**Concealed hinge for narrow aluminium frame doors**

**Who needs it**
- Kitchen and cabinet makers who hang glass doors in slim aluminium frames and want the hinge hidden when the door is shut.
- Fitters who hang and trim these doors on site, with the door in place.

**Volume and maker**
- 500,000 hinges a year.
- We are a furniture-fittings maker with plating, turning, plastics moulding, die casting, presswork, wire and strip forming, cold heading, sintering, heat treatment, welding and automatic assembly, in house or at regular suppliers.

**What it fits**
- Frames 19 to 22 mm wide and 18 to 20 mm thick, with a 2.5 mm door gap.
- Two countersunk ST3.5 tapping screws through the frame's wall, 28 mm apart, 11.9 mm from the frame's outer edge.
- A routed opening, at most 42 mm long and 14 mm deep, open toward the glass. At least 3 mm of frame stays outside it.
- Our existing mounting plate: a hooked post for a 4.5 x 4.6 mm opening, and two rear lugs 1 mm thick, their rear edges 23.3 mm behind the post's centre.
- Cabinet side: at most 80 mm long and 18 mm wide.
- At most 65 g.

**What it does**
- Opens at least 105 degrees without the frame touching the cabinet.
- Closes by itself over the last 10 degrees. A pair holds a 400 mm door shut with at least 0.5 N at its free edge.
- Closes square at every setting.
- Goes onto the plate without tools and comes off with one finger, at 15 N or less.
- Adjusts at least 1.5 mm each way sideways, 2.5 mm forward and 1.5 mm back, with an ISO 8764 size 2 driver. Settings hold without a locking step.

**Loads and duty (two hinges, 400 mm door)**
- 2.7 kg door with 15 kg added: no permanent set.
- The upper hinge also takes a 130 N pull.
- 30 N against the fully open door, 100 mm in from its free edge.
- 80,000 cycles, indoors, in kitchen damp.

---

**What the door does to one hinge**

Half the weight hangs along the pivots: 17.7 kg x 9.81 / 2 = 87 N, taken as 90 N. The push on the open door acts 300 mm from the hinge line, so each hinge takes 30 N x 0.3 m / 2 = 4.5 N m at its opening stop. The upper hinge also sees 130 N of pull. The stop sizes the links, and the pull sizes the depth adjustment.

**Getting a frame edge past the cabinet**

A single hidden pivot lies inboard of the frame's outer edge, so that edge swings back into the side panel. A four-bar linkage moves the door forward as it turns. A seven-joint linkage opens further, but adds three pivots for an angle nobody asks for.

The arm's two pivots are 11 mm apart and the boss's two are 6 mm apart. The outer link is 19.4 mm between centres and the inner one 15.2 mm. Between shut and 115 degrees the screw line moves 18 mm forward. The swing ends at 120 degrees.

**Fitting into 19 mm of frame**

The usual 35 mm round cup is wider than the frame. A cast boss 15.6 mm across takes its place. It ends flush with the inner edge of a 19 mm frame and leaves 3.4 mm outside. It is 37 mm long and reaches 12.1 mm below its screw faces.

The links must nest to fit this width. The inner link is an arched channel that passes over the frame's edge when open and lies inside the outer link when shut. A through pin for the outer link would cross that arch, so two short studs carry it instead. Their tips stand 8.0 mm apart, and the inner link between them is 7.4 mm wide.

**Two ends to the swing**

At 120 degrees, lobes on the outer link land on two pads in the boss. The inner link's line runs 9.6 mm from the outer arm pivot, so it carries 4,500 / 9.6 = 470 N. Both links are C45, hardened through, in 1.2 mm sheet for the outer and 1.5 mm for the inner. I estimate 950 and 670 MPa in them.

Closing normally ends on the cabinet. The hinge's own stop, a cross pin in the boss, lies 5 degrees past square. The side adjustment uses up 2.5 degrees of that, and the rest covers play in the pivots.

**Pulling shut without fighting the user**

A coil spring round a pivot would push at every angle and would need width that the links occupy. Leaf springs under the arm's web press instead on two cams at the inner link's hub. The cams are concentric at 5 mm radius while the door is well open, so the force passes near the pivot. Near closure the contact passes a crest onto a falling flank and turns the link shut.

One leaf as stiff as the chosen pair would be (0.7³ + 0.6³)^(1/3) = 0.82 mm thick. For the same bend its stress would be 18 % higher than in the 0.7 mm leaf. Two nested leaves of 0.7 and 0.6 mm are used.

**Adjusting with the door hung**

Slackened clamp screws would let a hung door drop, so each direction gets its own positive drive.

- *Sideways:* an M7 x 0.75 screw in the arm has its neck caught in a fork on the carrier, the channel that clips to the plate. It tilts the arm 2.5 degrees each way about the rear rivet. The outer pivot is 46.3 mm ahead of that rivet, which gives 2.0 mm.
- *Depth:* a spiral rib of 2.3 mm lead under the rear screw runs in a four-tooth rack. Slots in the carrier allow 3 mm forward and 2 mm back. The driving lever is 2.3 / 2π = 0.37 mm. Friction acts at about 2.45 mm on the rib and 4 mm on the screw's head, so the spiral locks from a friction of 0.06.

**Clipping on**

The carrier's window drops over the plate's post. Ramped hooks on a sprung lever then snap under the rear lugs. At the stop load the hooks hold 4,500 / 22.9 = 197 N. The flat of each catch lies behind the lever's pivot, so a pull draws it further in. With the arm level, the grip hangs 2.1 mm below its flanges, where a finger finds it.

**Making half a million**

- *Arm:* 1 mm steel of S355 strength, ordered in a cold-forming grade for its tight bends and drawn collar. A 2 mm zinc arm would weigh about 1.7 times as much. The collar is tapped last, so that forming can't distort the thread.
- *Carrier, rack and latch lever:* 1 mm DC01, pressed and case-hardened. The rack is laser-welded into the carrier before hardening.
- *Links:* soft spheroidised C45 strip, formed, pierced and then hardened. The bends are only half the sheet's thickness inside, so the first coil needs a bend test.
- *Boss:* hot-chamber zinc die casting with two side slides. It needs about 1 degree of draft and room for the riveting tools.
- *Depth screw:* metal injection moulding in 42CrMo4, which forms the driver recess and the spiral together.
- *Side screw, rivets, studs and latch pin:* headed or cut from wire. The side screw's thread is rolled.
- *Springs:* formed from wire and strip, further open than they sit.

Steel and zinc pieces are nickel plated against kitchen damp; the leaves and the closing stop's pin are blackened, and the latch spring is stainless. The closing stop is a bought ISO 2338 pin, 2.5 x 14 mm, pressed into a reamed seat.

**Building it**

1. Run the side screw into the arm from above and put the depth screw in from below.
2. Build the carrier with rack, lever, spring and pin. Slide it at a slant onto the side screw's neck, swing it up and set the rear rivet.
3. Nest the leaves, lay them in the arm and set their rivet.
4. Press the stop pin into the boss, rivet in the inner link, lay the outer link over it and set the two studs from inside.
5. Push the links in against the leaves, set the last two rivets, grease and cycle.

**Check against the brief**

- *Frame fit, screws and routed opening:* met, with 15.6 mm across, 37 mm long, 28 mm hole pitch and 12.1 mm below the screw faces, which leaves 1.9 mm of the 14 mm for the frame's wall.
- *Cabinet side:* met, 68.8 mm long at the foremost setting and 15.2 mm wide over the rivet heads.
- *Mounting plate:* matched nominally, with a 4.5 x 4.6 mm window and throats 23.35 mm behind its centre. The catches leave just 1.0 mm for the 1 mm lugs, so the tolerances must be worked out. The 2.5 mm door gap is still to be derived from the plate's setback.
- *Mass:* met, at about 50 g estimated.
- *Opening:* the angle is met, with 120 degrees, or 117.5 on a fully tilted arm. Clearance to the cabinet is estimated at 1.7 mm with a 20 mm frame and is to be tested at all settings.
- *Self-closing:* to be tested. Greased, I estimate 0.27 N m a hinge, or 1.3 N at the edge for a pair, and closing from 12 degrees. Dry, rough cams would miss the 0.5 N, so their finish and a lasting grease must be specified.
- *Closing square:* to be tested at full tilt with worn pivots.
- *Clipping on and off:* met, with no tools to fit it, and about 4 N rising to about 6 N to release it when nothing pulls on the hooks.
- *Adjustment:* met in each direction alone, at least 1.7 mm sideways, 3 mm forward and 2 mm back, with a size 2 driver. Both screws hold by friction. Full tilt also shifts the door gap by up to 2 mm, which can leave only 1 mm forward or none back. Whether both ranges must hold at once is a question for the buyer; it would take longer slots and a longer rack.
- *Weight along the pivots:* narrowly missed. At the foremost setting I expect a corner of the arm's flange step to yield locally under 90 N, though the hinge still works. Before release that corner needs a larger radius, sized for 90 N and clear of the mounting plate at every setting; the model still has the smaller one.
- *130 N pull:* to be tested. A rack tooth sees about 650 MPa at its root on a tilted arm, or about 820 MPa at the rearmost setting, so it depends on the case hardening, whose depth must first be worked out for this.
- *30 N on the open door:* to be tested. The studs see about 380 MPa in unhardened wire, and the zinc pads may bed in. Before release, the wire's strength and the links' temper need specifying to suit, and the pads' pressure a sum.
- *80,000 cycles:* to be tested. The leaves have little fatigue margin and are not sized for endless life; their stress range has yet to be checked against that count. The finishes need a test in kitchen damp too.

One more point is open in the boss. Its screw holes break into the openings that let the riveting tool reach the studs, so the thread left must be calculated against the 130 N pull, and the screws' pull-out strength needs a test.

design.py (build123d, millimetres) builds the pieces and their assembly, and ends with product, the parts list, where each made piece names the folder of its shop programs. Its other words: bodies: what moves as one, the first standing still; joins: how the copies of a body hold; joints: a tree, each at 0 in the pose drawn; holds_by: the pair that keeps a setting, or hand, or load; flexible: thin and springy; stops: copies that meet at the end of a range; loops: pins that close a linkage; couples: gears, screws, belts and cables; followers: pushed along until they touch; springs: their two ends; order: each copy with the way it comes from, and how far; show: about six seconds of the product at work; stands: false if it is held, hung or bolted down; mounted: what a wall, door or bench holds; set: formed after fitting; along: threaded on before the wire is fixed; bends: pressed aside as the other moves; part_of: the larger machine; limbs: a latch, tab or flap that bends as part of its piece; carries: the load of its use; yearly: how many are made in a year; spec: the ratings, loads, sizes and flows of such a product; turn: leaves its place by turning.

FILE: design.py
"""Concealed 120 degree clip-on hinge for narrow aluminium frame doors, standing 115 degrees open."""
import math

from build123d import *

# Side views are (x, z): x from the arm's rear end, z from the floor of its recess. Corners are (x, z, radius).


def polar(length, angle):
    return Vector(length, 0).rotate(Axis.Z, angle)


def bearing(way):
    return math.degrees(math.atan2(way.Y, way.X))


def corner_angle(a, b, opposite):
    """The angle between a triangle's sides a and b."""
    return math.degrees(math.acos((a * a + b * b - opposite ** 2) / (2 * a * b)))


def eye(before, centre, radius, after):
    """The corners that lead from one corner anticlockwise round a circle to the next."""
    p, q = Vector(before[:2]) - centre, Vector(after[:2]) - centre
    start = bearing(p) + math.degrees(math.acos(radius / p.length))
    step = (bearing(q) - math.degrees(math.acos(radius / q.length)) - start) % 360 / 2
    tips = [centre + polar(radius / math.cos(math.radians(step / 2)), start + k * step) for k in (0.5, 1.5)]
    return [before, *[(tip.X, tip.Y, radius) for tip in tips], after]


def both_sides(half):
    """The corners of a half outline, with their mirror image across the x axis."""
    return [*half, *[(x, -y, *radius) for x, y, *radius in half[::-1]]]


def cross(span, width, core):
    """The corners of a cross recess that stands at 45 degrees."""
    arm = [(core, -width / 2), (span / 2, -width / 2), (span / 2, width / 2), (core, width / 2)]
    return [tuple(Vector(p).rotate(Axis.Z, a))[:2] for a in (45, 135, 225, 315) for p in arm]


SHEET, BEND_R = 1.0, 0.5
LIFT = 25.1  # the recess's floor above the lowest point

# Rivets and pivots
RIVET_D, RIVET_HEAD_D, RIVET_HEAD_H = 2.4, 3, 0.6
RIVET_HOLE, PIVOT_HOLE = 2.5, 2.5
REAR_RIVET, SPRING_RIVET = Vector(16, -4.5), Vector(48.1, -3.3)
INNER_RIVET, OUTER_RIVET = Vector(55.5, -8.9), Vector(62.3, -0.3)
ARM_RIVETS = [REAR_RIVET, SPRING_RIVET, INNER_RIVET, OUTER_RIVET]

# Arm
HALF, WEB_SLOPE, WEB_REAR_Z = 7, 2.4, -0.2
BEND_END, WEB_END, NOSE_HALF, EAR_R = 59, 60, 4.6, 2.5
RECESS_X, RECESS_L, RECESS_W, RECESS_TAPER = 28.4, 35.8, 9.6, 20
GRIP_X, GRIP_PITCH, GRIP_L, GRIP_DEPTH = 5.1, 2.8, 2, 0.25
WINDOW = both_sides([(25.6, -3.4, 1), (34.4, -3.4, 1)])
DEPTH_X, SIDE_X = 19.7, 40.7
LOBE_END, LOBE_TOP, LOBE_OUT = 43.2, -9.5, 0.2
EAR_EDGE = eye((BEND_END, -11.2), OUTER_RIVET, EAR_R, (59.8, 0.5, 0.4))
ARM_EDGE = [(0, -7.7, 1.4), (38.3, -7.7, 1), (38.7, -12.6, 1.1), (LOBE_END, -12.4, 0.3), (LOBE_END, -11.9), *EAR_EDGE, (BEND_END, 0.5, 0.3)]
REAR_EDGE = [(0.6, 4), (0.6, 0), (0, -2.2, 3)]
WEB = Plane.XY.rotated((0, -WEB_SLOPE, 0)).moved(Pos(0, 0, WEB_REAR_Z))
RIVET_END = [(RIVET_D / 2, HALF), (RIVET_HEAD_D / 2, HALF), (RIVET_HEAD_D / 2, HALF + RIVET_HEAD_H, 0.25), (0, HALF + RIVET_HEAD_H)]

# Side screw: it tilts the arm about the rear rivet
THREAD_D, PITCH, TILT = 7, 0.75, 2.5  # M7 x 0.75
CORE_D = THREAD_D - PITCH
COLLAR_D, COLLAR_H = CORE_D + 2 * SHEET, 1.5  # drawn down from the arm's floor
SIDE_TURN = 360 * (SIDE_X - REAR_RIVET.X) * math.tan(math.radians(TILT)) / PITCH
SIDE_HEAD_D, SIDE_HEAD_Z, SIDE_TOP = 7.6, 1.1, 1.9
NECK_D, FOOT_D, FOOT_H, RELIEF_D = 4.9, 6.1, 1, 6.1  # the foot passes through the arm's thread
NECK_PLAY, ROCK = 0.05, 8  # shoulder and foot are coned by so many degrees, so that the fork can tilt between them
CONE_D, CONE_TIP_D, CONE_DEPTH = 3, 1.4, 2.8  # recess for an ISO 8764 size 2 driver
SIDE_CROSS, CROSS_DEPTH = cross(5, 1, 1.3), 2.4  # straight-walled wings

# Depth screw: its spiral rib slides the arm along the rack
DEPTH_HEAD_D, DEPTH_HOLE, DEPTH_RIM, DEPTH_TOP = 8, 8.1, 0.9, 1.2
DEPTH_CROSS, DEPTH_CROSS_DEPTH = 5.7, 2.1  # recess for an ISO 8764 size 2 driver
DISC_D, DISC_Z, RIB_Z, RIB_W = 9.6, -1.6, -3.15, 0.95
LEAD, RIB_R, RIB_FROM, RIB_TO = 2.3, 2.45, -90, 290  # the spiral's radius at the rack, and its ends in degrees from there
BACK, FORWARD = 2, 3

CARRIER_HALF, CARRIER_BOTTOM, CARRIER_REAR, CARRIER_END = 5.85, -9.1, 0.7, 45.3
CARRIER_FLOOR, CARRIER_FOLD = CARRIER_BOTTOM + SHEET, CARRIER_BOTTOM + SHEET + BEND_R
WEB_START, CHEEK_END, CHEEK_TOP, CHEEK_FOOT = 11.5, 43.8, -2.1, -8.2
SLOT_W, FORK_W, FORK_X = RIVET_D + 0.12, NECK_D + 0.1, SIDE_X - BACK - 0.1
THREAD_TOP, SHOULDER, FOOT_TOP = SIDE_HEAD_Z - PITCH, CARRIER_FLOOR + NECK_PLAY, CARRIER_BOTTOM - NECK_PLAY
SHOULDER_CONE, FOOT_CONE = ((d - NECK_D) / 2 * math.tan(math.radians(ROCK)) for d in (THREAD_D, FOOT_D))
THREAD_FOOT = SHOULDER + SHOULDER_CONE
POST_WINDOW = both_sides([(29.2, -2.3, 0.5), (33.7, -2.3, 0.5)])  # the plate's hooked post enters here and takes the door's pull and push
CHEEK_FRONT = [(CHEEK_END, CARRIER_FOLD), (CHEEK_END, -6.6, 0.5), (42.7, -5.4, 1), (41.5, CHEEK_TOP, 0.5)]
CHEEK_RELIEF = [(CARRIER_REAR, CHEEK_FOOT, 0.5), (WEB_START - 1, CHEEK_FOOT, 0.3), (WEB_START - 1, CARRIER_FOLD + 0.3, 0.3),
                (WEB_START, CARRIER_FOLD + 0.3, 0.3)]
FORK_EDGE = [(CHEEK_END, SHEET + BEND_R - CARRIER_HALF), (CARRIER_END, -3.9, 0.5)]

# Rack: a toothed plate, upright on the carrier's web; its tenon is laser-welded from below
TEETH, TOOTH_W, TOOTH_TOP, TOOTH_ROOT = 4, 1.15, -2, -3.75
RACK_Y = LEAD / math.tau  # off centre, where the spiral runs square to the rack
TOOTH_ENDS = [DEPTH_X + RIB_R + (k - 0.5) * LEAD + TOOTH_W / 2 for k in range(TEETH)]
RACK_FROM, RACK_TO = TOOTH_ENDS[0] - SHEET, TOOTH_ENDS[-1]  # the first tooth is narrower, to fit inside the spiral
TOOTH_EDGE = [corner for end in TOOTH_ENDS[::-1] for start in [max(end - TOOTH_W, RACK_FROM)]
              for corner in [(end, TOOTH_ROOT, 0.25), (end, TOOTH_TOP, 0.15), (start, TOOTH_TOP, 0.15), (start, TOOTH_ROOT, 0.25)]][1:-1]
TENON_X, TENON_L, TENON_PLAY = (RACK_FROM + RACK_TO) / 2, 4.6, 0.06
TENON_FROM, TENON_TO = TENON_X - TENON_L / 2, TENON_X + TENON_L / 2
RACK_EDGE = [*TOOTH_EDGE, (RACK_FROM, CARRIER_FLOOR, 0.3), (TENON_FROM, CARRIER_FLOOR), (TENON_FROM, CARRIER_BOTTOM, 0.2),
             (TENON_TO, CARRIER_BOTTOM, 0.2), (TENON_TO, CARRIER_FLOOR), (RACK_TO, CARRIER_FLOOR, 0.3)]

LATCH_PIVOT, LATCH_PIN_D, LATCH_PIN_L, LATCH_HOLE, RELEASE = Vector(8.9, -5.4), 2, 11.8, 2.12, 20
LEVER_HALF, LEVER_TOP, LEVER_WEB_FROM, LEVER_WEB_END, LEVER_EAR_R = 4.7, -5.8, 3.4, 5, 2.15
THUMB_FROM, THUMB_TO, THUMB_HALF = -1, 2.4, 5.7
LEVER_FOLD, THUMB_FOLD = LEVER_TOP - SHEET - BEND_R, THUMB_FROM + SHEET + BEND_R
LEVER_RELIEF, LEVER_FLAT = LEVER_FOLD - 0.3, LEVER_HALF - SHEET - BEND_R
THUMB_EDGE = [(THUMB_FOLD, THUMB_HALF), (THUMB_TO, THUMB_HALF, 0.3), (THUMB_TO, LEVER_FLAT, 0.3), (LEVER_WEB_FROM, LEVER_FLAT)]
GRIP_HALF, GRIP_FOOT = 2.5, -9.8  # the turned-down grip stays in a finger's reach under an arm that is set back
CATCH_Z, CATCH_THROAT, CATCH_TIP, CATCH_FOOT = -9.2, 8.1, 9.3, -10.5  # the catch lies behind the pivot, so a pull draws it in
EAR_FRONT, EAR_TOP, EAR_FOOT = LATCH_PIVOT.X + LEVER_EAR_R, LATCH_PIVOT.Y + LEVER_EAR_R, LATCH_PIVOT.Y - LEVER_EAR_R
LEVER_EDGE = [(LEVER_WEB_FROM, LEVER_FOLD), (LEVER_WEB_FROM, -8.9, 0.8), (5.2, CATCH_Z, 0.5), (6.3, CATCH_FOOT, 0.6), (8.3, CATCH_FOOT, 0.6),
              (CATCH_TIP, CATCH_Z, 0.2), (CATCH_THROAT, CATCH_Z, 0.2), (CATCH_THROAT, EAR_FOOT, 0.4), (EAR_FRONT, EAR_FOOT, LEVER_EAR_R),
              (EAR_FRONT, EAR_TOP, LEVER_EAR_R), (LEVER_WEB_END + 1, EAR_TOP, LEVER_EAR_R),
              (LEVER_WEB_END + 1, LEVER_RELIEF, 0.3), (LEVER_WEB_END, LEVER_RELIEF, 0.3), (LEVER_WEB_END, LEVER_FOLD)]
# A jaw in each of the carrier's cheeks stops the grip at rest and at release
JAW_TIP, JAW_ROOT = (LATCH_PIVOT + (Vector(x, LEVER_TOP) - LATCH_PIVOT).rotate(Axis.Z, -RELEASE) for x in (1.2, THUMB_TO + 0.6))
JAW_EDGE = [(JAW_TIP.X, CHEEK_TOP, 0.6), (JAW_TIP.X, JAW_TIP.Y, 0.2), (JAW_ROOT.X, JAW_ROOT.Y, 0.3),
            (JAW_ROOT.X, LEVER_TOP - SHEET, 0.3), (CARRIER_REAR, LEVER_TOP - SHEET, 0.3)]
WIRE_D, COIL_R, COIL_PITCH, COILS, LATCH_PRELOAD = 0.8, 1.6, 0.88, 6, 36
TAIL_L, LEG_RISE, HOOK_R, HOOK_Y = 5, 70, 1, 5.8
TO_LEVER = Vector(LEVER_WEB_END, LEVER_TOP) - LATCH_PIVOT
TAIL_RISE = bearing(TO_LEVER) + 90 + math.degrees(math.acos((COIL_R + WIRE_D / 2) / TO_LEVER.length))
COIL_TURN = 360 * COILS + LEG_RISE - TAIL_RISE
COIL_L = COIL_PITCH * COIL_TURN / 360
TAIL_ROOT, LEG_ROOT = (LATCH_PIVOT + polar(COIL_R, rise - 90) for rise in (TAIL_RISE, LEG_RISE))
LEG_L = (CHEEK_TOP + WIRE_D / 2 - LEG_ROOT.Y) / math.sin(math.radians(LEG_RISE))

# Boss, in its own frame: x across the door frame, z out of the wings' faces
OPEN, OPEN_MAX, SHUT = 115, 120, -5  # it shuts past square, so that the door still closes on a tilted arm with play in its pivots
BOSS_AT, BOSS_TURN = Vector(75.2, -12.7), 90 - OPEN
OUTER_PIN, INNER_PIN = Vector(-0.7, -4.9), Vector(-4.9, -0.6)  # they throw the door 18 mm forward, clear of the cabinet's edge
STOP_PIN, STOP_D, STOP_HOLE = Vector(-4.7, -7.6), 2.5, 2.48  # ISO 2338 m6 pin, 0.036 tight once the reamed hole is plated
DIMPLE, DIMPLE_D, DIMPLE_DEPTH = Vector(-6.7, -4), 1.4, 0.4
CHEEK_HALF, WING_HALF, LIP_HALF, PARTING, DRAFT = 8.8, 16.6, 18.5, -1, 1
BOSS_FRONT, BOSS_END, LIP_X = -8.5, 7.1, 5.4
RIM_Z, CREST_Z, LIP_BOTTOM, CHEEK_BOTTOM, BOSS_BOTTOM = 1, 1.9, -8.4, -9.9, -10.2
POCKET_HALF, POCKET_X, POCKET_Z, FLARE_X, FLARE_HALF = 5.3, -7.2, -9, 3.2, 6.4  # the pocket's floor
PILLAR_X, PILLAR_Y, PAD_Z = -6.3, 3.7, 0.5  # two pillars guide the inner link's eye, and their tops are the opening stop
NICHE_X = -7.35  # the wall between the pillars stands back, so that its rounded corners clear the eye
WELL_SIDE = [(-3.9, -7.5), (-1.25, -10.3, 1.5), (BOSS_END + 2, -12.8), (BOSS_END + 2, -7.5)]  # for the shut link
KEEL_HALF, KEEL_SIDE = 6.35, [(-4.3, -8.3), (-1.6, -10.95, 2.2), (3.3, -12.1), (3.5, -8.3)]  # the well's floor
SILL_Z, MOUTH_HALF, MOUTH_Z, ROOT_R = -0.35, 6.7, 1.2, 0.35
FIXING_PITCH, SINK_D = 28, 5
FIXING_D = 2.9  # core hole for an ST3.5 tapping screw through the frame's wall
BODY_SIDE = [(BOSS_FRONT, PARTING), (BOSS_FRONT + 0.15, -9.7, 1.3), (-3, -9.7, 1), (-1.8, BOSS_BOTTOM, 1), (BOSS_END - 0.16, BOSS_BOTTOM, 0.5),
             (BOSS_END, PARTING), (BOSS_END, RIM_Z), (POCKET_X, RIM_Z), (BOSS_FRONT, 0)]
CHEEK_SIDE = [(BOSS_FRONT, PARTING), (BOSS_FRONT, -1.9), (POCKET_X, -2.2, 1.5), (-2.7, -6.9), (-2.6, -9.3, 0.5), (-1.8, CHEEK_BOTTOM, 0.5),
              (BOSS_END - 0.155, CHEEK_BOTTOM, 0.5), (BOSS_END, PARTING), (BOSS_END, RIM_Z), (-1.8, RIM_Z), (-2.1, CREST_Z, 0.3),
              (POCKET_X, CREST_Z, 0.8), (BOSS_FRONT, 0)]
WING_SIDE = [(-4, 0), (-4, -7.8), (2.3, -7.8, 0.3), (2.45, -1.8, 0.3), (LIP_X + 0.3, -1.8), (LIP_X + 0.3, -0.8),
             (4.7, -0.8), (4.6, -0.5), (3.2, -0.5), (3, 0)]
THROAT, THROAT_R, THROAT_REACH = Vector(-0.9, -4.7), 1.95, 24
THROAT_SIDE = [(-10, -11), (-3.2, -11), (-3.5, -6.9, 0.6), *eye((-2.5, -6.3, 1), THROAT, THROAT_R, (-3, -1.3, 0.5)), (-3, 1.5, 0.3), (-10, 1.5)]
SEAT_SIDE = [(-6.75, 1.25, 1.8), (-6.75, -1.35, 1.8), (-3.05, -5.5, 0.4), (-3.05, 1.25, 0.5)]  # takes a 3.5 mm snap for the inner rivet


def on_boss(point):
    return BOSS_AT + point.rotate(Axis.Z, BOSS_TURN)


def pocket_wall(z):
    return POCKET_HALF + (z - POCKET_Z) * math.tan(math.radians(DRAFT))


# Stud: one in each of the boss's walls, so that the inner link can swing between them
STUD_D, STUD_EYE, STUD_SHANK, STUD_HOLE, STUD_TIP, STUD_HEAD_H = 2.8, 2.9, 2.2, 2.3, 4, 0.5
STUD_SEAT = pocket_wall(OUTER_PIN.Y)
STUD_OUT = CHEEK_HALF + (OUTER_PIN.Y - PARTING) * math.tan(math.radians(DRAFT))
STUD_JOURNAL = [(STUD_SHANK / 2, STUD_SEAT), (STUD_D / 2, STUD_SEAT), (STUD_D / 2, STUD_TIP, 0.15), (0, STUD_TIP)]

# Outer link, in its own frame: x from its arm rivet to its studs
OUTER_WAY = on_boss(OUTER_PIN) - OUTER_RIVET
OUTER_L, INNER_L = OUTER_WAY.length, (on_boss(INNER_PIN) - INNER_RIVET).length


def boss_on_link(door):
    """The boss's angle on the outer link when the door stands so many degrees open."""
    centre = INNER_RIVET - OUTER_RIVET - (INNER_PIN - OUTER_PIN).rotate(Axis.Z, 90 - door)
    return 90 - door - bearing(centre) - corner_angle(OUTER_L, centre.length, INNER_L)


def on_link(door, x, z, *radius):
    """Where a corner of the boss lies on the outer link."""
    at = (Vector(x, z) - OUTER_PIN).rotate(Axis.Z, boss_on_link(door))
    return OUTER_L + at.X, at.Y, *radius


LINK_T, LINK_R, EYE_R = 1.2, 0.6, 2.25
OPEN_X, OPEN_RISE = on_link(OPEN_MAX, INNER_PIN.X, INNER_PIN.Y)
LINK_TOP = OPEN_RISE + EYE_R + 0.15 + LINK_T  # the web clears the inner link's eye at full opening
LINK_END, HEEL_SLANT = OUTER_L + 2.4, 20
LINK_HALF, WAIST_HALF, WAIST_FROM, WAIST_TO = 5.85, 5.2, 8.5, 10.5
LINK_PLAN = (LINK_HALF, WAIST_FROM, WAIST_HALF, WAIST_TO)
LINK_FOLD, LINK_WEB_FROM, LINK_WEB_END, LINK_NOTCH = LINK_TOP - LINK_T - LINK_R, 1, OUTER_L - 0.8, OPEN_RISE + RIVET_D / 2 + 0.15
HOOD_TURN, HOOD_R, HOOD_START, HOOD_L = 57, 1.5, 0.5, 3.7
# A slanted heel on each flange meets the stop pin past shut
HEEL, HEEL_RUN = Vector(on_link(SHUT, STOP_PIN.X, STOP_PIN.Y)) - polar(STOP_D / 2, HEEL_SLANT), math.tan(math.radians(HEEL_SLANT))
HEEL_EDGE = [(LINK_END, HEEL.Y - (LINK_END - HEEL.X) / HEEL_RUN, 1), (HEEL.X - (LINK_FOLD - HEEL.Y) * HEEL_RUN, LINK_FOLD, 0.2)]
# The flanges pass over the door frame's rim, and a lobe on each lands on the boss at full opening
STOP_LOBE = [on_link(OPEN_MAX, *corner) for corner in [(BOSS_FRONT, RIM_Z + 0.2, 0.4), (BOSS_FRONT + 0.3, PAD_Z, 0.3), (PILLAR_X, PAD_Z, 0.3)]]
LINK_EDGE = [(LINK_WEB_FROM, EAR_R, 0.5), *eye((0.2, EAR_R), Vector(), EAR_R, STOP_LOBE[0])[1:], *STOP_LOBE[1:], (OPEN_X - 0.8, LINK_NOTCH, 1.3),
             (OPEN_X + 1.9, LINK_NOTCH, 1.8), (OUTER_L - 2.4, -EAR_R, 2), (LINK_END, -EAR_R, EAR_R), *HEEL_EDGE,
             (LINK_WEB_END, LINK_FOLD, 0.3)]

# Inner link: an arched channel, drawn about its arm rivet, with a cam on each flange
INNER_T, INNER_R, INNER_TOP, INNER_HALF, HUB_R = 1.5, 0.8, 6.8, 3.7, 2.6
INNER_PLAN = (LINK_HALF, 2.6, INNER_HALF, 6.2)
EYE = on_boss(INNER_PIN) - INNER_RIVET
CAM_R, CREST = 5, polar(5.03, 113)  # concentric up to the crest, then a falling flank that pulls the door shut
CAM_EDGE = [*eye((3.4, 3.75, 0.8), Vector(), CAM_R, (CREST.X, CREST.Y, 0.8)), *eye((CREST.X, CREST.Y), Vector(), HUB_R, (3.8, -2.7, 1.5))[1:]]
INNER_EDGE = [*CAM_EDGE, (8.1, 3.7, 1.2), (12.95, 1, 0.6), *eye((13.35, -0.5, 0.5), EYE, EYE_R, (13.4, 4.6, 2)),
              (12, 5.85, 1), (6.2, INNER_TOP + 0.7), (4.9, 3.75, 0.8)]

# Closing spring: two nested leaves of hard strip, their upper limbs under the arm's web and their knees on the greased cams
LEAF_T, INNER_LEAF_T, LEAF_R, LEAF_W = 0.7, 0.6, 3, 11.4
LEAF_UPPER = 10.2  # reaches past the cams, which wedges the loop between its rivet and the recess's end
LEAF_FLAT, KNEE_TURN, TOE_L, KNEE_ANGLE = 1, 34, 0.8, 66
LEAF_PRELOAD = 12.5  # degrees that they stand wider open when free
LEAF_TURN = 14  # in their own frame, x runs from the loop's centre out between the limbs
LEAF_OUT = LEAF_R + LEAF_T
LEAF_AT = SPRING_RIVET + Vector(LEAF_R - INNER_LEAF_T - RIVET_D / 2, 0)
TO_KNEE = INNER_RIVET + polar(CAM_R + LEAF_OUT, KNEE_ANGLE) - LEAF_AT
TO_HUMP = Vector(LEAF_FLAT, LEAF_OUT + LEAF_R)
SWERVE = bearing(TO_HUMP) - corner_angle(TO_HUMP.length, TO_KNEE.length, TO_HUMP.length)
TO_WEB = (Vector(0, WEB_REAR_Z) - LEAF_AT).dot(polar(1, WEB_SLOPE + 90)) - SHEET
LOWER_RISE = bearing(TO_KNEE) + SWERVE - LEAF_TURN
UPPER_RISE = WEB_SLOPE + math.degrees(math.asin((TO_WEB - LEAF_OUT) / LEAF_UPPER)) - LEAF_TURN


def leaf_moves(radius, thickness):
    """From the upper limb's tip round the loop, over the hump and round the knee to the toe."""
    hump = LEAF_R + LEAF_OUT - radius - thickness
    return [LEAF_UPPER, (radius, 180 + LOWER_RISE - UPPER_RISE), LEAF_FLAT, (hump, -2 * SWERVE), LEAF_FLAT, (radius, KNEE_TURN), TOE_L]

def outline(corners):
    """A face through corners (x, y) or (x, y, radius)."""
    points, path = [Vector(c[:2]) for c in corners], []
    for k, (at, corner) in enumerate(zip(points, corners)):
        back, on = (points[k - 1] - at).normalized(), (points[(k + 1) % len(points)] - at).normalized()
        reach = corner[2] / math.tan(math.radians(back.get_angle(on)) / 2) if corner[2:] else 0
        path.append((at + back * reach, -back, at + on * reach))
    with BuildSketch() as face:
        with BuildLine():
            for (_, _, last), (start, way, end) in zip([path[-1], *path], path):
                if (start - last).length > 1e-5:
                    Line(last, start)
                if (end - start).length > 1e-5:
                    TangentArc(start, end, tangent=way)
        make_face()
    return face.sketch


def strip(start, heading, thickness, *moves):
    """The side view of bent strip along its middle: a move is a length, or (inside radius, degrees to the left)."""
    with BuildSketch() as face:
        with BuildLine():
            at, way = Vector(start), polar(1, heading)
            for move in moves:
                edge = JernArc(at, way, move[0] + thickness / 2, move[1]) if isinstance(move, tuple) else Line(at, at + way * move)
                at, way = edge @ 1, edge % 1
        trace(line_width=thickness)
    return face.sketch


def folded_web(x0, x1, half, z, way, thickness=SHEET, radius=BEND_R):
    """A channel's web with its two bends; z is its outer face, and the flanges go up (way 1) or down (-1)."""
    with BuildPart() as web:
        with BuildSketch(Plane.YZ.offset(x0)):
            start = (thickness / 2 - half, z + way * (thickness + radius))
            add(strip(start, -90 * way, thickness, (radius, 90 * way), 2 * (half - thickness - radius), (radius, 90 * way)))
        extrude(amount=x1 - x0)
    return web.part


def flanges(corners, half, thickness=SHEET):
    with BuildPart() as pair:
        with BuildSketch(Plane.XZ.offset(half - thickness), Plane.XZ.offset(-half)):
            add(outline(corners))
        extrude(amount=thickness)
    return pair.part


def across(corners, half):
    with BuildPart() as prism:
        with BuildSketch(Plane.XZ):
            add(outline(corners))
        extrude(amount=half, both=True)
    return prism.part


def cross_holes(points, diameter):
    with BuildPart() as holes:
        with BuildSketch(Plane.XZ):
            with Locations(*points):
                Circle(diameter / 2)
        extrude(amount=CHEEK_HALF, both=True)
    return holes.part


def arm_skin(depth):
    """All that lies under the arm's outer face (depth 0) or its inner face (depth SHEET)."""
    grow = depth / math.cos(math.radians(RECESS_TAPER))
    with BuildPart() as recess:
        with BuildSketch(WEB):
            with Locations((RECESS_X, 0)):
                RectangleRounded(RECESS_L + 2 * grow, RECESS_W + 1.9 * grow, 1.2 + grow)
        extrude(amount=-3, taper=RECESS_TAPER)
        split(bisect_by=Plane.XY.offset(-depth))
    with BuildPart() as skin:
        with BuildSketch(Plane(WEB.origin, x_dir=(0, 1, 0), z_dir=WEB.x_dir).offset(-4)):
            with Locations((0, -depth)):
                RectangleRounded(2 * (HALF - depth), 22, BEND_R + SHEET - depth, align=(Align.CENTER, Align.MAX))
        extrude(amount=73)
        add(recess.part, mode=Mode.SUBTRACT)
        with BuildSketch(WEB.offset(-depth)):
            with Locations((GRIP_X, 0)), GridLocations(GRIP_PITCH, 0, 3, 1):
                RectangleRounded(GRIP_L + 0.4 * depth, RECESS_W + 0.4 * depth, 0.6)
        extrude(amount=-GRIP_DEPTH, taper=30, mode=Mode.SUBTRACT)
        end, top = LOBE_END - 0.3 - depth / 4, LOBE_TOP - depth / 4
        add(across([(37, -19), (end, -19), (end, top, 1.2), (37, top)], HALF - depth + LOBE_OUT))
    return skin.part


def make_arm(pierced=True):
    with BuildPart() as arm:
        add(arm_skin(0))
        add(arm_skin(SHEET), mode=Mode.SUBTRACT)
        add(across([*ARM_EDGE, (BEND_END, 4), *REAR_EDGE], HALF + 1), mode=Mode.INTERSECT)
        with Locations((BEND_END, 0, 0)):
            Box(10, 2 * (HALF - SHEET), 10, align=(Align.MIN, Align.CENTER, Align.CENTER), mode=Mode.SUBTRACT)
        add(flanges([*EAR_EDGE[:-1], EAR_EDGE[-1][:2]], HALF))
        with BuildSketch(WEB):
            with Locations((BEND_END, 0)):
                RectangleRounded(2 * (WEB_END - BEND_END), 2 * NOSE_HALF, 0.5)
        extrude(amount=-SHEET)
        with Locations((SIDE_X, 0, 0)):
            Cylinder(COLLAR_D / 2, SHEET + COLLAR_H, align=(Align.CENTER, Align.CENTER, Align.MAX))
        if pierced:
            with Locations((SIDE_X, 0, 0)):
                Cylinder(THREAD_D / 2, 10, mode=Mode.SUBTRACT)
            with BuildSketch():
                with Locations((DEPTH_X, 0)):
                    Circle(DEPTH_HOLE / 2)
                add(outline(WINDOW))
            extrude(amount=-SHEET, mode=Mode.SUBTRACT)
            add(cross_holes(ARM_RIVETS, RIVET_HOLE), mode=Mode.SUBTRACT)
    return arm.part


def make_carrier():
    with BuildPart() as carrier:
        add(folded_web(WEB_START, CHEEK_END, CARRIER_HALF, CARRIER_BOTTOM, 1))
        add(flanges([*JAW_EDGE, *CHEEK_RELIEF, (WEB_START, CARRIER_FOLD), *CHEEK_FRONT], CARRIER_HALF))
        with BuildSketch(Plane.XY.offset(CARRIER_BOTTOM)):
            add(outline(both_sides(FORK_EDGE)))
        extrude(amount=SHEET)
        with BuildSketch(Plane.XY.offset(CARRIER_BOTTOM)):
            add(outline(POST_WINDOW))
            with Locations((TENON_X, RACK_Y)):
                Rectangle(TENON_L + TENON_PLAY, SHEET + TENON_PLAY)
            with Locations((CARRIER_END, 0)):
                SlotCenterToCenter(2 * (CARRIER_END - FORK_X), FORK_W)
        extrude(amount=SHEET, mode=Mode.SUBTRACT)
        with BuildSketch(Plane.XZ):
            with Locations(REAR_RIVET + Vector((FORWARD - BACK) / 2, 0)):
                SlotOverall(BACK + FORWARD + RIVET_D, SLOT_W)
            with Locations(LATCH_PIVOT):
                Circle(LATCH_HOLE / 2)
        extrude(amount=HALF, both=True, mode=Mode.SUBTRACT)
    return carrier.part


def make_rack():
    return across(RACK_EDGE, SHEET / 2)


def make_latch_lever():
    with BuildPart() as lever:
        add(folded_web(LEVER_WEB_FROM, LEVER_WEB_END, LEVER_HALF, LEVER_TOP, -1))
        add(flanges(LEVER_EDGE, LEVER_HALF))
        with BuildSketch(Plane.XY.offset(LEVER_TOP)):
            add(outline(both_sides(THUMB_EDGE)))
        extrude(amount=-SHEET)
        with BuildSketch(Plane.XZ):
            add(strip((THUMB_FOLD, LEVER_TOP - SHEET / 2), 180, SHEET, (BEND_R, 90)))
        extrude(amount=THUMB_HALF, both=True)
        with BuildSketch(Plane.YZ.offset(THUMB_FROM)):
            add(outline([(THUMB_HALF, LEVER_FOLD), (-THUMB_HALF, LEVER_FOLD), (-GRIP_HALF, GRIP_FOOT, 1), (GRIP_HALF, GRIP_FOOT, 1)]))
        extrude(amount=SHEET)
        add(cross_holes([LATCH_PIVOT], LATCH_HOLE), mode=Mode.SUBTRACT)
    return lever.part


def make_latch_pin():
    with BuildPart() as pin:
        Cylinder(LATCH_PIN_D / 2, LATCH_PIN_L)
        fillet(pin.edges().filter_by(GeomType.CIRCLE), 0.25)
    return pin.part


def make_latch_spring():
    """About its own axis, z. The tail presses the lever's grip down; the hook lies on the carrier's cheek."""
    with BuildPart() as spring:
        with BuildLine() as path:
            with BuildLine(mode=Mode.PRIVATE) as wound:
                Helix(COIL_PITCH, COIL_L, COIL_R, center=(0, 0, -COIL_L / 2))
            coil = wound.wire().rotate(Axis.Z, TAIL_RISE - 90)
            tail = Line(coil @ 0 - polar(TAIL_L, TAIL_RISE), coil @ 0)
            add(coil)
            knee = coil @ 1 + polar(LEG_L, LEG_RISE)
            FilletPolyline(coil @ 1, knee, (knee.X, knee.Y, HOOK_Y), radius=HOOK_R)
        with BuildSketch(Plane(tail @ 0, z_dir=tail % 0)):
            Circle(WIRE_D / 2)
        sweep(path=path.wire(), is_frenet=True)
    return spring.part


def make_side_screw():
    recess = [(0, SIDE_TOP - CONE_DEPTH), (CONE_TIP_D / 2, SIDE_TOP - CONE_DEPTH), (CONE_D / 2, SIDE_TOP)]
    head = [(SIDE_HEAD_D / 2, SIDE_TOP, 0.4), (SIDE_HEAD_D / 2, SIDE_HEAD_Z, 0.2), (RELIEF_D / 2, SIDE_HEAD_Z), (RELIEF_D / 2, THREAD_TOP)]
    shank = [(THREAD_D / 2, THREAD_TOP), (THREAD_D / 2, THREAD_FOOT), (NECK_D / 2, SHOULDER)]
    foot = [(NECK_D / 2, FOOT_TOP), (FOOT_D / 2, FOOT_TOP - FOOT_CONE), (FOOT_D / 2, FOOT_TOP - FOOT_H, 0.25), (0, FOOT_TOP - FOOT_H)]
    with BuildPart() as screw:
        with BuildSketch(Plane.XZ):
            add(outline(recess + head + shank + foot))
        revolve(axis=Axis.Z)
        with BuildSketch(Plane.XY.offset(SIDE_TOP)):
            Polygon(*SIDE_CROSS, align=None)
        extrude(amount=-CROSS_DEPTH, mode=Mode.SUBTRACT)
    return screw.part


def make_depth_screw():
    """Its disc is shut in between the arm's floor and the rack."""
    disc = [(0, DISC_Z), (DISC_D / 2, DISC_Z), (DISC_D / 2, -SHEET)]
    head = [(DEPTH_HEAD_D / 2, -SHEET), (DEPTH_HEAD_D / 2, DEPTH_RIM, 0.3), (DEPTH_CROSS / 2 + 0.25, DEPTH_TOP), (0, DEPTH_TOP)]
    turns = range(RIB_FROM, RIB_TO + 1, 10)
    with BuildPart() as screw:
        with BuildSketch(Plane.XZ):
            add(outline(disc + head))
        revolve(axis=Axis.Z)
        with BuildSketch(Plane.XY.offset(DISC_Z)):
            with BuildLine():
                inner, outer = (Spline([polar(RIB_R + LEAD * a / 360 + side * RIB_W / 2, a) for a in turns]) for side in (-1, 1))
                SagittaArc(outer @ 0, inner @ 0, RIB_W / 2)
                SagittaArc(inner @ 1, outer @ 1, RIB_W / 2)
            make_face()
        extrude(amount=RIB_Z - DISC_Z)
        for z, span, width, core in ((DEPTH_TOP, DEPTH_CROSS, 1.2, 1.4), (DEPTH_TOP - DEPTH_CROSS_DEPTH, 2.6, 0.9, 0.8)):
            with BuildSketch(Plane.XY.offset(z)):
                Polygon(*cross(span, width, core), align=None)
        loft(ruled=True, mode=Mode.SUBTRACT)
    return screw.part


def link_skin(top, plan, radius, depth):
    """All that lies under a waisted link's outer face (depth 0) or its inner face; radius: its bends' outer one."""
    wide, start, narrow, end = plan
    shift = depth * math.tan(math.atan2(wide - narrow, end - start) / 2)
    side = [(-7, wide - depth), (start - shift, wide - depth, 4 - depth), (end - shift, narrow - depth, 3 + depth), (26, narrow - depth)]
    with BuildPart() as skin:
        with BuildSketch(Plane.XY.offset(top - depth)):
            add(outline(both_sides(side)))
        extrude(amount=-14)
        fillet([e for e in skin.edges().group_by(Axis.Z)[-1] if abs(e.center().Y) > 1], radius - depth)
    return skin.part


def outer_skin(depth):
    return link_skin(LINK_TOP, LINK_PLAN, LINK_R + LINK_T, depth)


def inner_skin(depth):
    return link_skin(INNER_TOP, INNER_PLAN, INNER_R + INNER_T, depth)


def link_hood(length=HOOD_L):
    with BuildPart() as hood:
        with BuildSketch(Plane.XZ):
            add(strip((LINK_WEB_FROM, LINK_TOP - LINK_T / 2), 180, LINK_T, LINK_WEB_FROM - HOOD_START, (HOOD_R, HOOD_TURN), length))
        extrude(amount=LINK_HALF - LINK_T - LINK_R, both=True)
    return hood.part


def make_outer_link(pierced=True):
    with BuildPart() as link:
        add(outer_skin(0))
        add(outer_skin(LINK_T), mode=Mode.SUBTRACT)
        add(across([*LINK_EDGE, (LINK_WEB_END, LINK_TOP + 1), (LINK_WEB_FROM, LINK_TOP + 1)], HALF), mode=Mode.INTERSECT)
        add(link_hood())
        if pierced:
            add([cross_holes([(0, 0)], PIVOT_HOLE), cross_holes([(OUTER_L, 0)], STUD_EYE)], mode=Mode.SUBTRACT)
    return link.part


def make_inner_link_plate(pierced=True):
    with BuildPart() as link:
        add(inner_skin(0))
        add(inner_skin(INNER_T), mode=Mode.SUBTRACT)
        add(across(INNER_EDGE, HALF), mode=Mode.INTERSECT)
        if pierced:
            add(cross_holes([(0, 0), EYE], PIVOT_HOLE), mode=Mode.SUBTRACT)
    return link.part


def leaf(radius, thickness):
    with BuildPart() as spring:
        with BuildSketch(Plane.XZ):
            tip = polar(radius + thickness / 2, UPPER_RISE + 90) + polar(LEAF_UPPER, UPPER_RISE)
            add(strip(tip, UPPER_RISE + 180, thickness, *leaf_moves(radius, thickness)))
        extrude(amount=LEAF_W / 2, both=True)
    return spring.part


def make_closing_spring():
    return leaf(LEAF_R, LEAF_T)


def make_inner_leaf():
    return leaf(LEAF_R - INNER_LEAF_T, INNER_LEAF_T)


def make_stud():
    """As set, about its own axis, z, from the boss's middle outward."""
    top = STUD_OUT + STUD_HEAD_H
    with BuildPart() as stud:
        with BuildSketch(Plane.XZ):
            add(outline([(0, top), (STUD_D / 2, top, 0.25), (STUD_D / 2, STUD_OUT), (STUD_SHANK / 2, STUD_OUT), *STUD_JOURNAL]))
        revolve(axis=Axis.Z)
    return stud.part


def make_rivet():
    """As set, through the arm's flanges or the boss's walls."""
    with BuildPart() as rivet:
        with BuildSketch(Plane.XZ):
            add(outline(both_sides(RIVET_END)))
        revolve(axis=Axis.Z)
    return rivet.part


def drafted(corners, half):
    """A side view drawn out to both sides, its ends leaning in below the parting."""
    lean = 12 * math.tan(math.radians(DRAFT))
    with BuildPart() as part:
        add(across(corners, half))
        with BuildSketch(Plane.YZ):
            end = [(half - lean, PARTING - 12), (half, PARTING), (half, 3)]
            Polygon(*end, *[(-y, z) for y, z in end[::-1]], align=None)
        extrude(amount=12, both=True, mode=Mode.INTERSECT)
    return part.part


def rounded_trough(corners, half, radius):
    """A side view drawn out to both sides, with its lower side edges rounded."""
    with BuildPart() as trough:
        add(drafted(corners, half))
        sides = trough.edges().filter_by(lambda edge: abs(edge.center().Y) > 1)
        fillet(sides.filter_by(lambda edge: edge.center().X < corners[-1][0] - 1 and edge.center().Z < corners[0][1] - 0.1), radius)
    return trough.part


def boss_pocket():
    """The room for the links, open toward the glass."""
    side = [(NICHE_X, PILLAR_Y, 0.35), (PILLAR_X, PILLAR_Y, 0.35), (PILLAR_X, POCKET_HALF, 0.35), (FLARE_X, POCKET_HALF, 1),
            (FLARE_X + 1.2, FLARE_HALF, 1), (BOSS_END + 2, FLARE_HALF)]
    pads = [(PILLAR_Y + 0.15, SILL_Z), (PILLAR_Y + 0.2, PAD_Z), (LINK_HALF - 0.1, PAD_Z), (LINK_HALF, 3)]
    mouth = [(POCKET_HALF, MOUTH_Z), (MOUTH_HALF, CREST_Z), (MOUTH_HALF, 3)]
    with BuildPart() as pocket:
        with BuildSketch(Plane.XY.offset(POCKET_Z)):
            add(outline(both_sides(side)))
        extrude(amount=14, taper=-DRAFT)
        add(rounded_trough(WELL_SIDE, pocket_wall(PARTING), 1))
        for half, start in ((pads, PILLAR_X), (mouth, 0)):
            with BuildSketch(Plane.YZ.offset(start)):
                Polygon(*half, *[(-y, z) for y, z in half[::-1]], align=None)
            extrude(amount=BOSS_FRONT - 1.5 - start)
    return pocket.part


def boss_throat():
    """The opening through the wing on +y."""
    with BuildPart() as throat:
        with BuildSketch(Plane.XZ.offset(-HALF)):
            add(outline(THROAT_SIDE))
        extrude(amount=HALF - THROAT_REACH, taper=-1.2)
    return throat.part

def make_boss(reamed=True):
    throats = boss_throat() + boss_throat().mirror(Plane.XZ)
    with BuildPart() as lip:
        with BuildSketch(Plane.XY.offset(PARTING)):
            add(outline(both_sides([(LIP_X, -LIP_HALF, 1.2), (BOSS_END, -LIP_HALF)])))
        extrude(amount=LIP_BOTTOM - PARTING, taper=DRAFT)
        extrude(lip.faces().sort_by(Axis.Z)[-1], amount=RIM_Z - PARTING)
    with BuildPart() as boss:
        add(drafted(WING_SIDE, WING_HALF))
        add(throats, mode=Mode.SUBTRACT)
        add([across(BODY_SIDE, HALF), drafted(CHEEK_SIDE, CHEEK_HALF), rounded_trough(KEEL_SIDE, KEEL_HALF, 1.4), lip.part])
        on_cheeks = boss.edges().filter_by(lambda edge: all(abs(abs(end.Y) - CHEEK_HALF) < 0.2 for end in edge.vertices()))
        fillet(on_cheeks.filter_by(lambda edge: edge.center().X > THROAT.X and edge.is_interior), ROOT_R)
        add([flanges(SEAT_SIDE, HALF + 3, 3), boss_pocket()], mode=Mode.SUBTRACT)
        with GridLocations(0, FIXING_PITCH, 1, 2):
            Cylinder(FIXING_D / 2, 20, mode=Mode.SUBTRACT)
            Cone(0, SINK_D / 2, SINK_D / 2, align=(Align.CENTER, Align.CENTER, Align.MAX), mode=Mode.SUBTRACT)
        with BuildSketch(Plane.XZ.offset(HALF - DIMPLE_DEPTH), Plane.XZ.offset(-HALF)):
            with Locations(DIMPLE):
                Circle(DIMPLE_D / 2)
        extrude(amount=DIMPLE_DEPTH, mode=Mode.SUBTRACT)
        add([cross_holes([INNER_PIN], RIVET_HOLE), cross_holes([OUTER_PIN], STUD_HOLE)], mode=Mode.SUBTRACT)
        if reamed:
            add(cross_holes([STOP_PIN], STOP_HOLE), mode=Mode.SUBTRACT)
    return boss.part


def make_stop_pin():
    with BuildPart() as pin:
        Cylinder(STOP_D / 2, 2 * HALF, align=(Align.CENTER, Align.CENTER, Align.MIN))
        chamfer(pin.edges().filter_by(GeomType.CIRCLE), 0.25)
    return pin.part


def spot(point, y=0):
    return [point.X, y, point.Y + LIFT]


def place(point=Vector(), turn=0):
    return Location(spot(point), (0, -turn, 0))


def crosswise(point, y=0, turn=90):
    return Location(spot(point, y), (turn, 0, 0))


if __name__ == "__main__":
    rivet, stud = make_rivet(), make_stud()
    assembly = Compound(children=[
        place() * make_carrier(),  # Carrier-1
        Location(spot(Vector(), RACK_Y)) * make_rack(),  # Rack-1
        place() * make_latch_lever(),  # Latch lever-1
        crosswise(LATCH_PIVOT) * make_latch_pin(),  # Latch pin-1
        crosswise(LATCH_PIVOT) * make_latch_spring(),  # Latch spring-1
        place() * make_arm(),  # Arm-1
        place(Vector(SIDE_X, 0)) * make_side_screw(),  # Side screw-1
        place(Vector(DEPTH_X, 0)) * make_depth_screw(),  # Depth screw-1
        place(LEAF_AT, LEAF_TURN) * make_closing_spring(),  # Closing spring-1
        place(LEAF_AT, LEAF_TURN) * make_inner_leaf(),  # Inner leaf-1
        place(INNER_RIVET) * make_inner_link_plate(),  # Inner link plate-1
        place(OUTER_RIVET, bearing(OUTER_WAY)) * make_outer_link(),  # Outer link-1
        place(BOSS_AT, BOSS_TURN) * make_boss(),  # Boss-1
        *[crosswise(at) * rivet for at in (*ARM_RIVETS, on_boss(INNER_PIN))],  # Rivet
        *[crosswise(on_boss(OUTER_PIN), 0, turn) * stud for turn in (90, -90)],  # Stud
        crosswise(on_boss(STOP_PIN), HALF) * make_stop_pin(),  # Stop pin-1
    ])


def move(length, angle):
    return [polar(length, angle).X, 0, polar(length, angle).Y]


Y, Z, NEAR = [0, 1, 0], [0, 0, 1], [0, -1, 0]
DOOR_SHUT, DOOR_OPEN = (boss_on_link(OPEN) - boss_on_link(door) for door in (SHUT, OPEN_MAX))
DEPTH_BACK, DEPTH_FORWARD = -360 * BACK / LEAD, 360 * FORWARD / LEAD
LEAF_ROOT, FORK = LEAF_AT - polar(LEAF_R + LEAF_T / 2, LEAF_TURN), Vector(SIDE_X, CARRIER_BOTTOM + SHEET / 2)
CLIP_TILT = 4.5  # the carrier slides onto the side screw at this slant, with the rack clear of the spiral
product = {
    "name": "Concealed clip-on hinge for aluminium frame doors",
    "yearly": 500000,
    "pieces": {
        # The arm's strip is the cold-forming grade HC380LA, for its tight bends and its collar
        "Arm": {"folder": "arm", "material": "structural steel S355", "finish": "nickel",
                "threads": [{"male": False, "d": THREAD_D, "pitch": PITCH, "from": [SIDE_X, 0, 0], "to": [SIDE_X, 0, -SHEET - COLLAR_H]}]},
        "Carrier": {"folder": "carrier", "material": "steel DC01", "finish": "nickel"},
        "Rack": {"folder": "rack", "material": "steel DC01", "finish": "nickel"},
        "Latch lever": {"folder": "latch_lever", "material": "steel DC01", "finish": "nickel"},
        "Latch pin": {"folder": "latch_pin", "material": "cold-heading steel C10C", "finish": "nickel"},
        "Latch spring": {"folder": "latch_spring", "material": "stainless spring steel 301", "finish": "stainless steel", "flexible": True},
        "Side screw": {"folder": "side_screw", "material": "cold-heading steel C10C", "finish": "nickel",
                       "threads": [{"male": True, "d": THREAD_D, "pitch": PITCH, "from": [0, 0, THREAD_FOOT], "to": [0, 0, THREAD_TOP]}]},
        "Depth screw": {"folder": "depth_screw", "material": "alloy steel 42CrMo4", "finish": "nickel"},
        "Closing spring": {"folder": "closing_spring", "material": "spring steel", "finish": "blackened steel"},
        "Inner leaf": {"folder": "inner_leaf", "material": "spring steel", "finish": "blackened steel", "flexible": True},
        "Inner link plate": {"folder": "inner_link_plate", "material": "steel C45", "finish": "nickel"},
        "Outer link": {"folder": "outer_link", "material": "steel C45", "finish": "nickel"},
        "Boss": {"folder": "boss", "material": "zinc", "finish": "nickel"},
        "Rivet": {"folder": "rivet", "material": "bolt steel 23MnB4", "finish": "nickel", "set": True},
        "Stud": {"folder": "stud", "material": "bolt steel 23MnB4", "finish": "nickel", "set": True},
        "Stop pin": {"bought": "ISO2338 2.5x14", "finish": "blackened steel"},
    },
    "bodies": {
        "carrier": ["Carrier-1", "Rack-1", "Latch pin-1", "Latch spring-1"],
        "latch lever": ["Latch lever-1"],
        "arm": ["Arm-1", "Closing spring-1", "Inner leaf-1", "Rivet-1", "Rivet-2", "Rivet-3", "Rivet-4"],
        "side screw": ["Side screw-1"],
        "depth screw": ["Depth screw-1"],
        "outer link": ["Outer link-1"],
        "inner link": ["Inner link plate-1"],
        "boss": ["Boss-1", "Rivet-5", "Stud-1", "Stud-2", "Stop pin-1"],
    },
    "joins": [*[[f"Rivet-{k}", "Arm-1", "stake"] for k in (1, 2, 3, 4)],
              *[[copy, "Boss-1", "stake"] for copy in ("Rivet-5", "Stud-1", "Stud-2")],
              ["Rack-1", "Carrier-1", "weld"], ["Stop pin-1", "Boss-1", "press"]],
    "joints": [
        {"name": "latch", "type": "hinge", "on": "carrier", "moves": "latch lever", "at": spot(LATCH_PIVOT), "axis": Y, "range": [0, RELEASE]},
        {"name": "adjust", "type": "turn-slide", "on": "carrier", "moves": "arm", "at": spot(REAR_RIVET), "axis": [1, 0, 0], "about": Y,
         "range": {"slide": [-BACK, FORWARD], "turn": [-TILT, TILT]}},
        # Both screws lock themselves: the thread from a friction of 0.04, the spiral, with its head rubbing in the arm, from 0.06
        {"name": "side", "type": "screw", "on": "arm", "moves": "side screw", "at": spot(Vector(SIDE_X, 0)), "axis": Z, "pitch": PITCH,
         "range": [-SIDE_TURN, SIDE_TURN]},
        {"name": "depth", "type": "hinge", "on": "arm", "moves": "depth screw", "at": spot(Vector(DEPTH_X, 0)), "axis": Z,
         "range": [DEPTH_BACK, DEPTH_FORWARD]},
        # The two links only swing as far as the door takes them through the loop
        {"name": "outer", "type": "hinge", "on": "arm", "moves": "outer link", "at": spot(OUTER_RIVET), "axis": Y},
        {"name": "inner", "type": "hinge", "on": "arm", "moves": "inner link", "at": spot(INNER_RIVET), "axis": Y},
        {"name": "door", "type": "hinge", "on": "outer link", "moves": "boss", "at": spot(on_boss(OUTER_PIN)), "axis": Y,
         "range": [DOOR_SHUT, DOOR_OPEN], "holds_by": ["leaf", "Inner link plate-1"]},
    ],
    "loops": [{"between": ["inner link", "boss"], "at": spot(on_boss(INNER_PIN)), "axis": Y},
              # The neck slides and rocks in the fork, and its shoulder and foot lift and lower the arm
              {"between": ["carrier", "side screw"], "type": "slot", "at": spot(FORK), "axis": Z, "along": [1, 0, 0]}],
    "couples": [{"follows": "adjust.slide", "drive": "depth", "ratio": LEAD / 360, "between": ["Rack-1", "Depth screw-1"]}],
    # The leaves sit at their greatest bend and relax by 7 degrees as the door shuts; both limbs and the loop share the bend
    "limbs": [{"name": "leaf", "of": "Closing spring-1", "box": [[-5, -HALF, -6], [12, HALF, 0]], "at": spot(LEAF_ROOT), "axis": NEAR,
               "range": [-7.2, 0.3]}],
    "followers": [{"joint": "leaf", "between": ["leaf", "Inner link plate-1"], "toward": -1}],
    "bends": [["Inner leaf-1", "Closing spring-1"]],
    "springs": [{"copy": "Latch spring-1", "from": ["carrier", spot(LEG_ROOT + polar(LEG_L, LEG_RISE), -HOOK_Y)],
                 "to": ["latch lever", spot(TAIL_ROOT - polar(TAIL_L, TAIL_RISE), COIL_L / 2)]}],
    "stops": [{"joint": "door", "at": DOOR_SHUT, "between": ["Outer link-1", "Stop pin-1"]},
              {"joint": "door", "at": DOOR_OPEN, "between": ["Outer link-1", "Boss-1"]},
              {"joint": "latch", "at": 0, "between": ["Latch lever-1", "Carrier-1"]},
              {"joint": "latch", "at": RELEASE, "between": ["Latch lever-1", "Carrier-1"]},
              {"joint": "side", "at": -SIDE_TURN, "between": ["Side screw-1", "Arm-1"]},
              {"joint": "side", "at": SIDE_TURN, "between": ["Arm-1", "Carrier-1"]},
              {"joint": "depth", "at": DEPTH_BACK, "between": ["Rivet-1", "Carrier-1"]},
              {"joint": "depth", "at": DEPTH_FORWARD, "between": ["Rivet-1", "Carrier-1"]}],
    "order": [
        {"put": ["Arm-1"]},
        {"put": ["Side screw-1"], "from": Z, "travel": 14},
        {"put": ["Depth screw-1"], "from": [0, 0, -1], "travel": 16},
        {"group": "clip", "steps": [{"put": ["Carrier-1"]},
                                    {"put": ["Rack-1"], "from": Z, "travel": 10},
                                    {"put": ["Latch lever-1"], "from": [-1, 0, 0], "travel": 14},
                                    {"put": ["Latch spring-1"], "from": Z, "travel": 10},
                                    {"put": ["Latch pin-1"], "from": Y, "travel": 14}]},
        {"put": ["@clip"], "turn": {"at": spot(FORK), "axis": Y, "angle": -CLIP_TILT}, "path": [move(9, 180 + CLIP_TILT), [0, 0, -14]]},
        {"put": ["Rivet-1"], "from": NEAR, "travel": 18},
        {"group": "leaves", "steps": [{"put": ["Closing spring-1"]}, {"put": ["Inner leaf-1"], "from": NEAR, "travel": 13}]},
        {"put": ["@leaves"], "path": [[1, 0, -2], [0, 0, -14]]},
        {"put": ["Rivet-2"], "from": NEAR, "travel": 18},
        {"group": "swing", "steps": [{"put": ["Boss-1"]},
                                     {"put": ["Stop pin-1"], "from": Y, "travel": 26},
                                     {"put": ["Inner link plate-1"], "from": move(1, BOSS_TURN + 80), "travel": 16},
                                     {"put": ["Rivet-5"], "from": NEAR, "travel": 28},
                                     {"put": ["Outer link-1"], "from": move(1, BOSS_TURN + 70), "travel": 20},
                                     {"put": ["Stud-1"], "path": [[0, 6, 0], move(14, BOSS_TURN)]},
                                     {"put": ["Stud-2"], "path": [[0, -6, 0], move(14, BOSS_TURN)]}]},
        {"put": ["@swing"], "from": [0.6, 0, -0.8], "travel": 24},
        {"put": ["Rivet-3", "Rivet-4"], "from": NEAR, "travel": 18},
    ],
    "show": [{"move": {"door": DOOR_SHUT}, "seconds": 1.6}, {"move": {"door": DOOR_OPEN}, "seconds": 1.6},
             {"move": {"door": 0}, "seconds": 0.3},
             {"move": {"depth": 360, "side": -360}, "seconds": 1}, {"move": {"depth": 0, "side": 0}, "seconds": 1},
             {"move": {"latch": RELEASE}, "seconds": 0.4}, {"move": {"latch": 0}, "seconds": 0.3}],
    # A 400 mm door of 2.7 kg with 15 kg added, on two hinges; the pivots stand upright in use
    "carries": [{"on": ["Boss-1"], "newtons": 90, "way": Y}],
    "stands": False,
    "mounted": ["Carrier-1"],  # by its window and the latch, on a mounting plate that is sold apart
    "part_of": "cabinet",
    "spec": {"size": [82, 2 * LIP_HALF, None], "grams": 45, "mates": [["Boss-1", "holes 28"]],
             # The torque is 30 N, 100 mm in from the door's free edge, shared by two hinges; it arises only at the opening stop
             # The force is the pull of the door's weight on the upper hinge
             "loads": [{"joint": "door", "newton_metres": 4.5}, {"on": "Boss-1", "newtons": 130, "way": [1, 0, 0]}]},
}
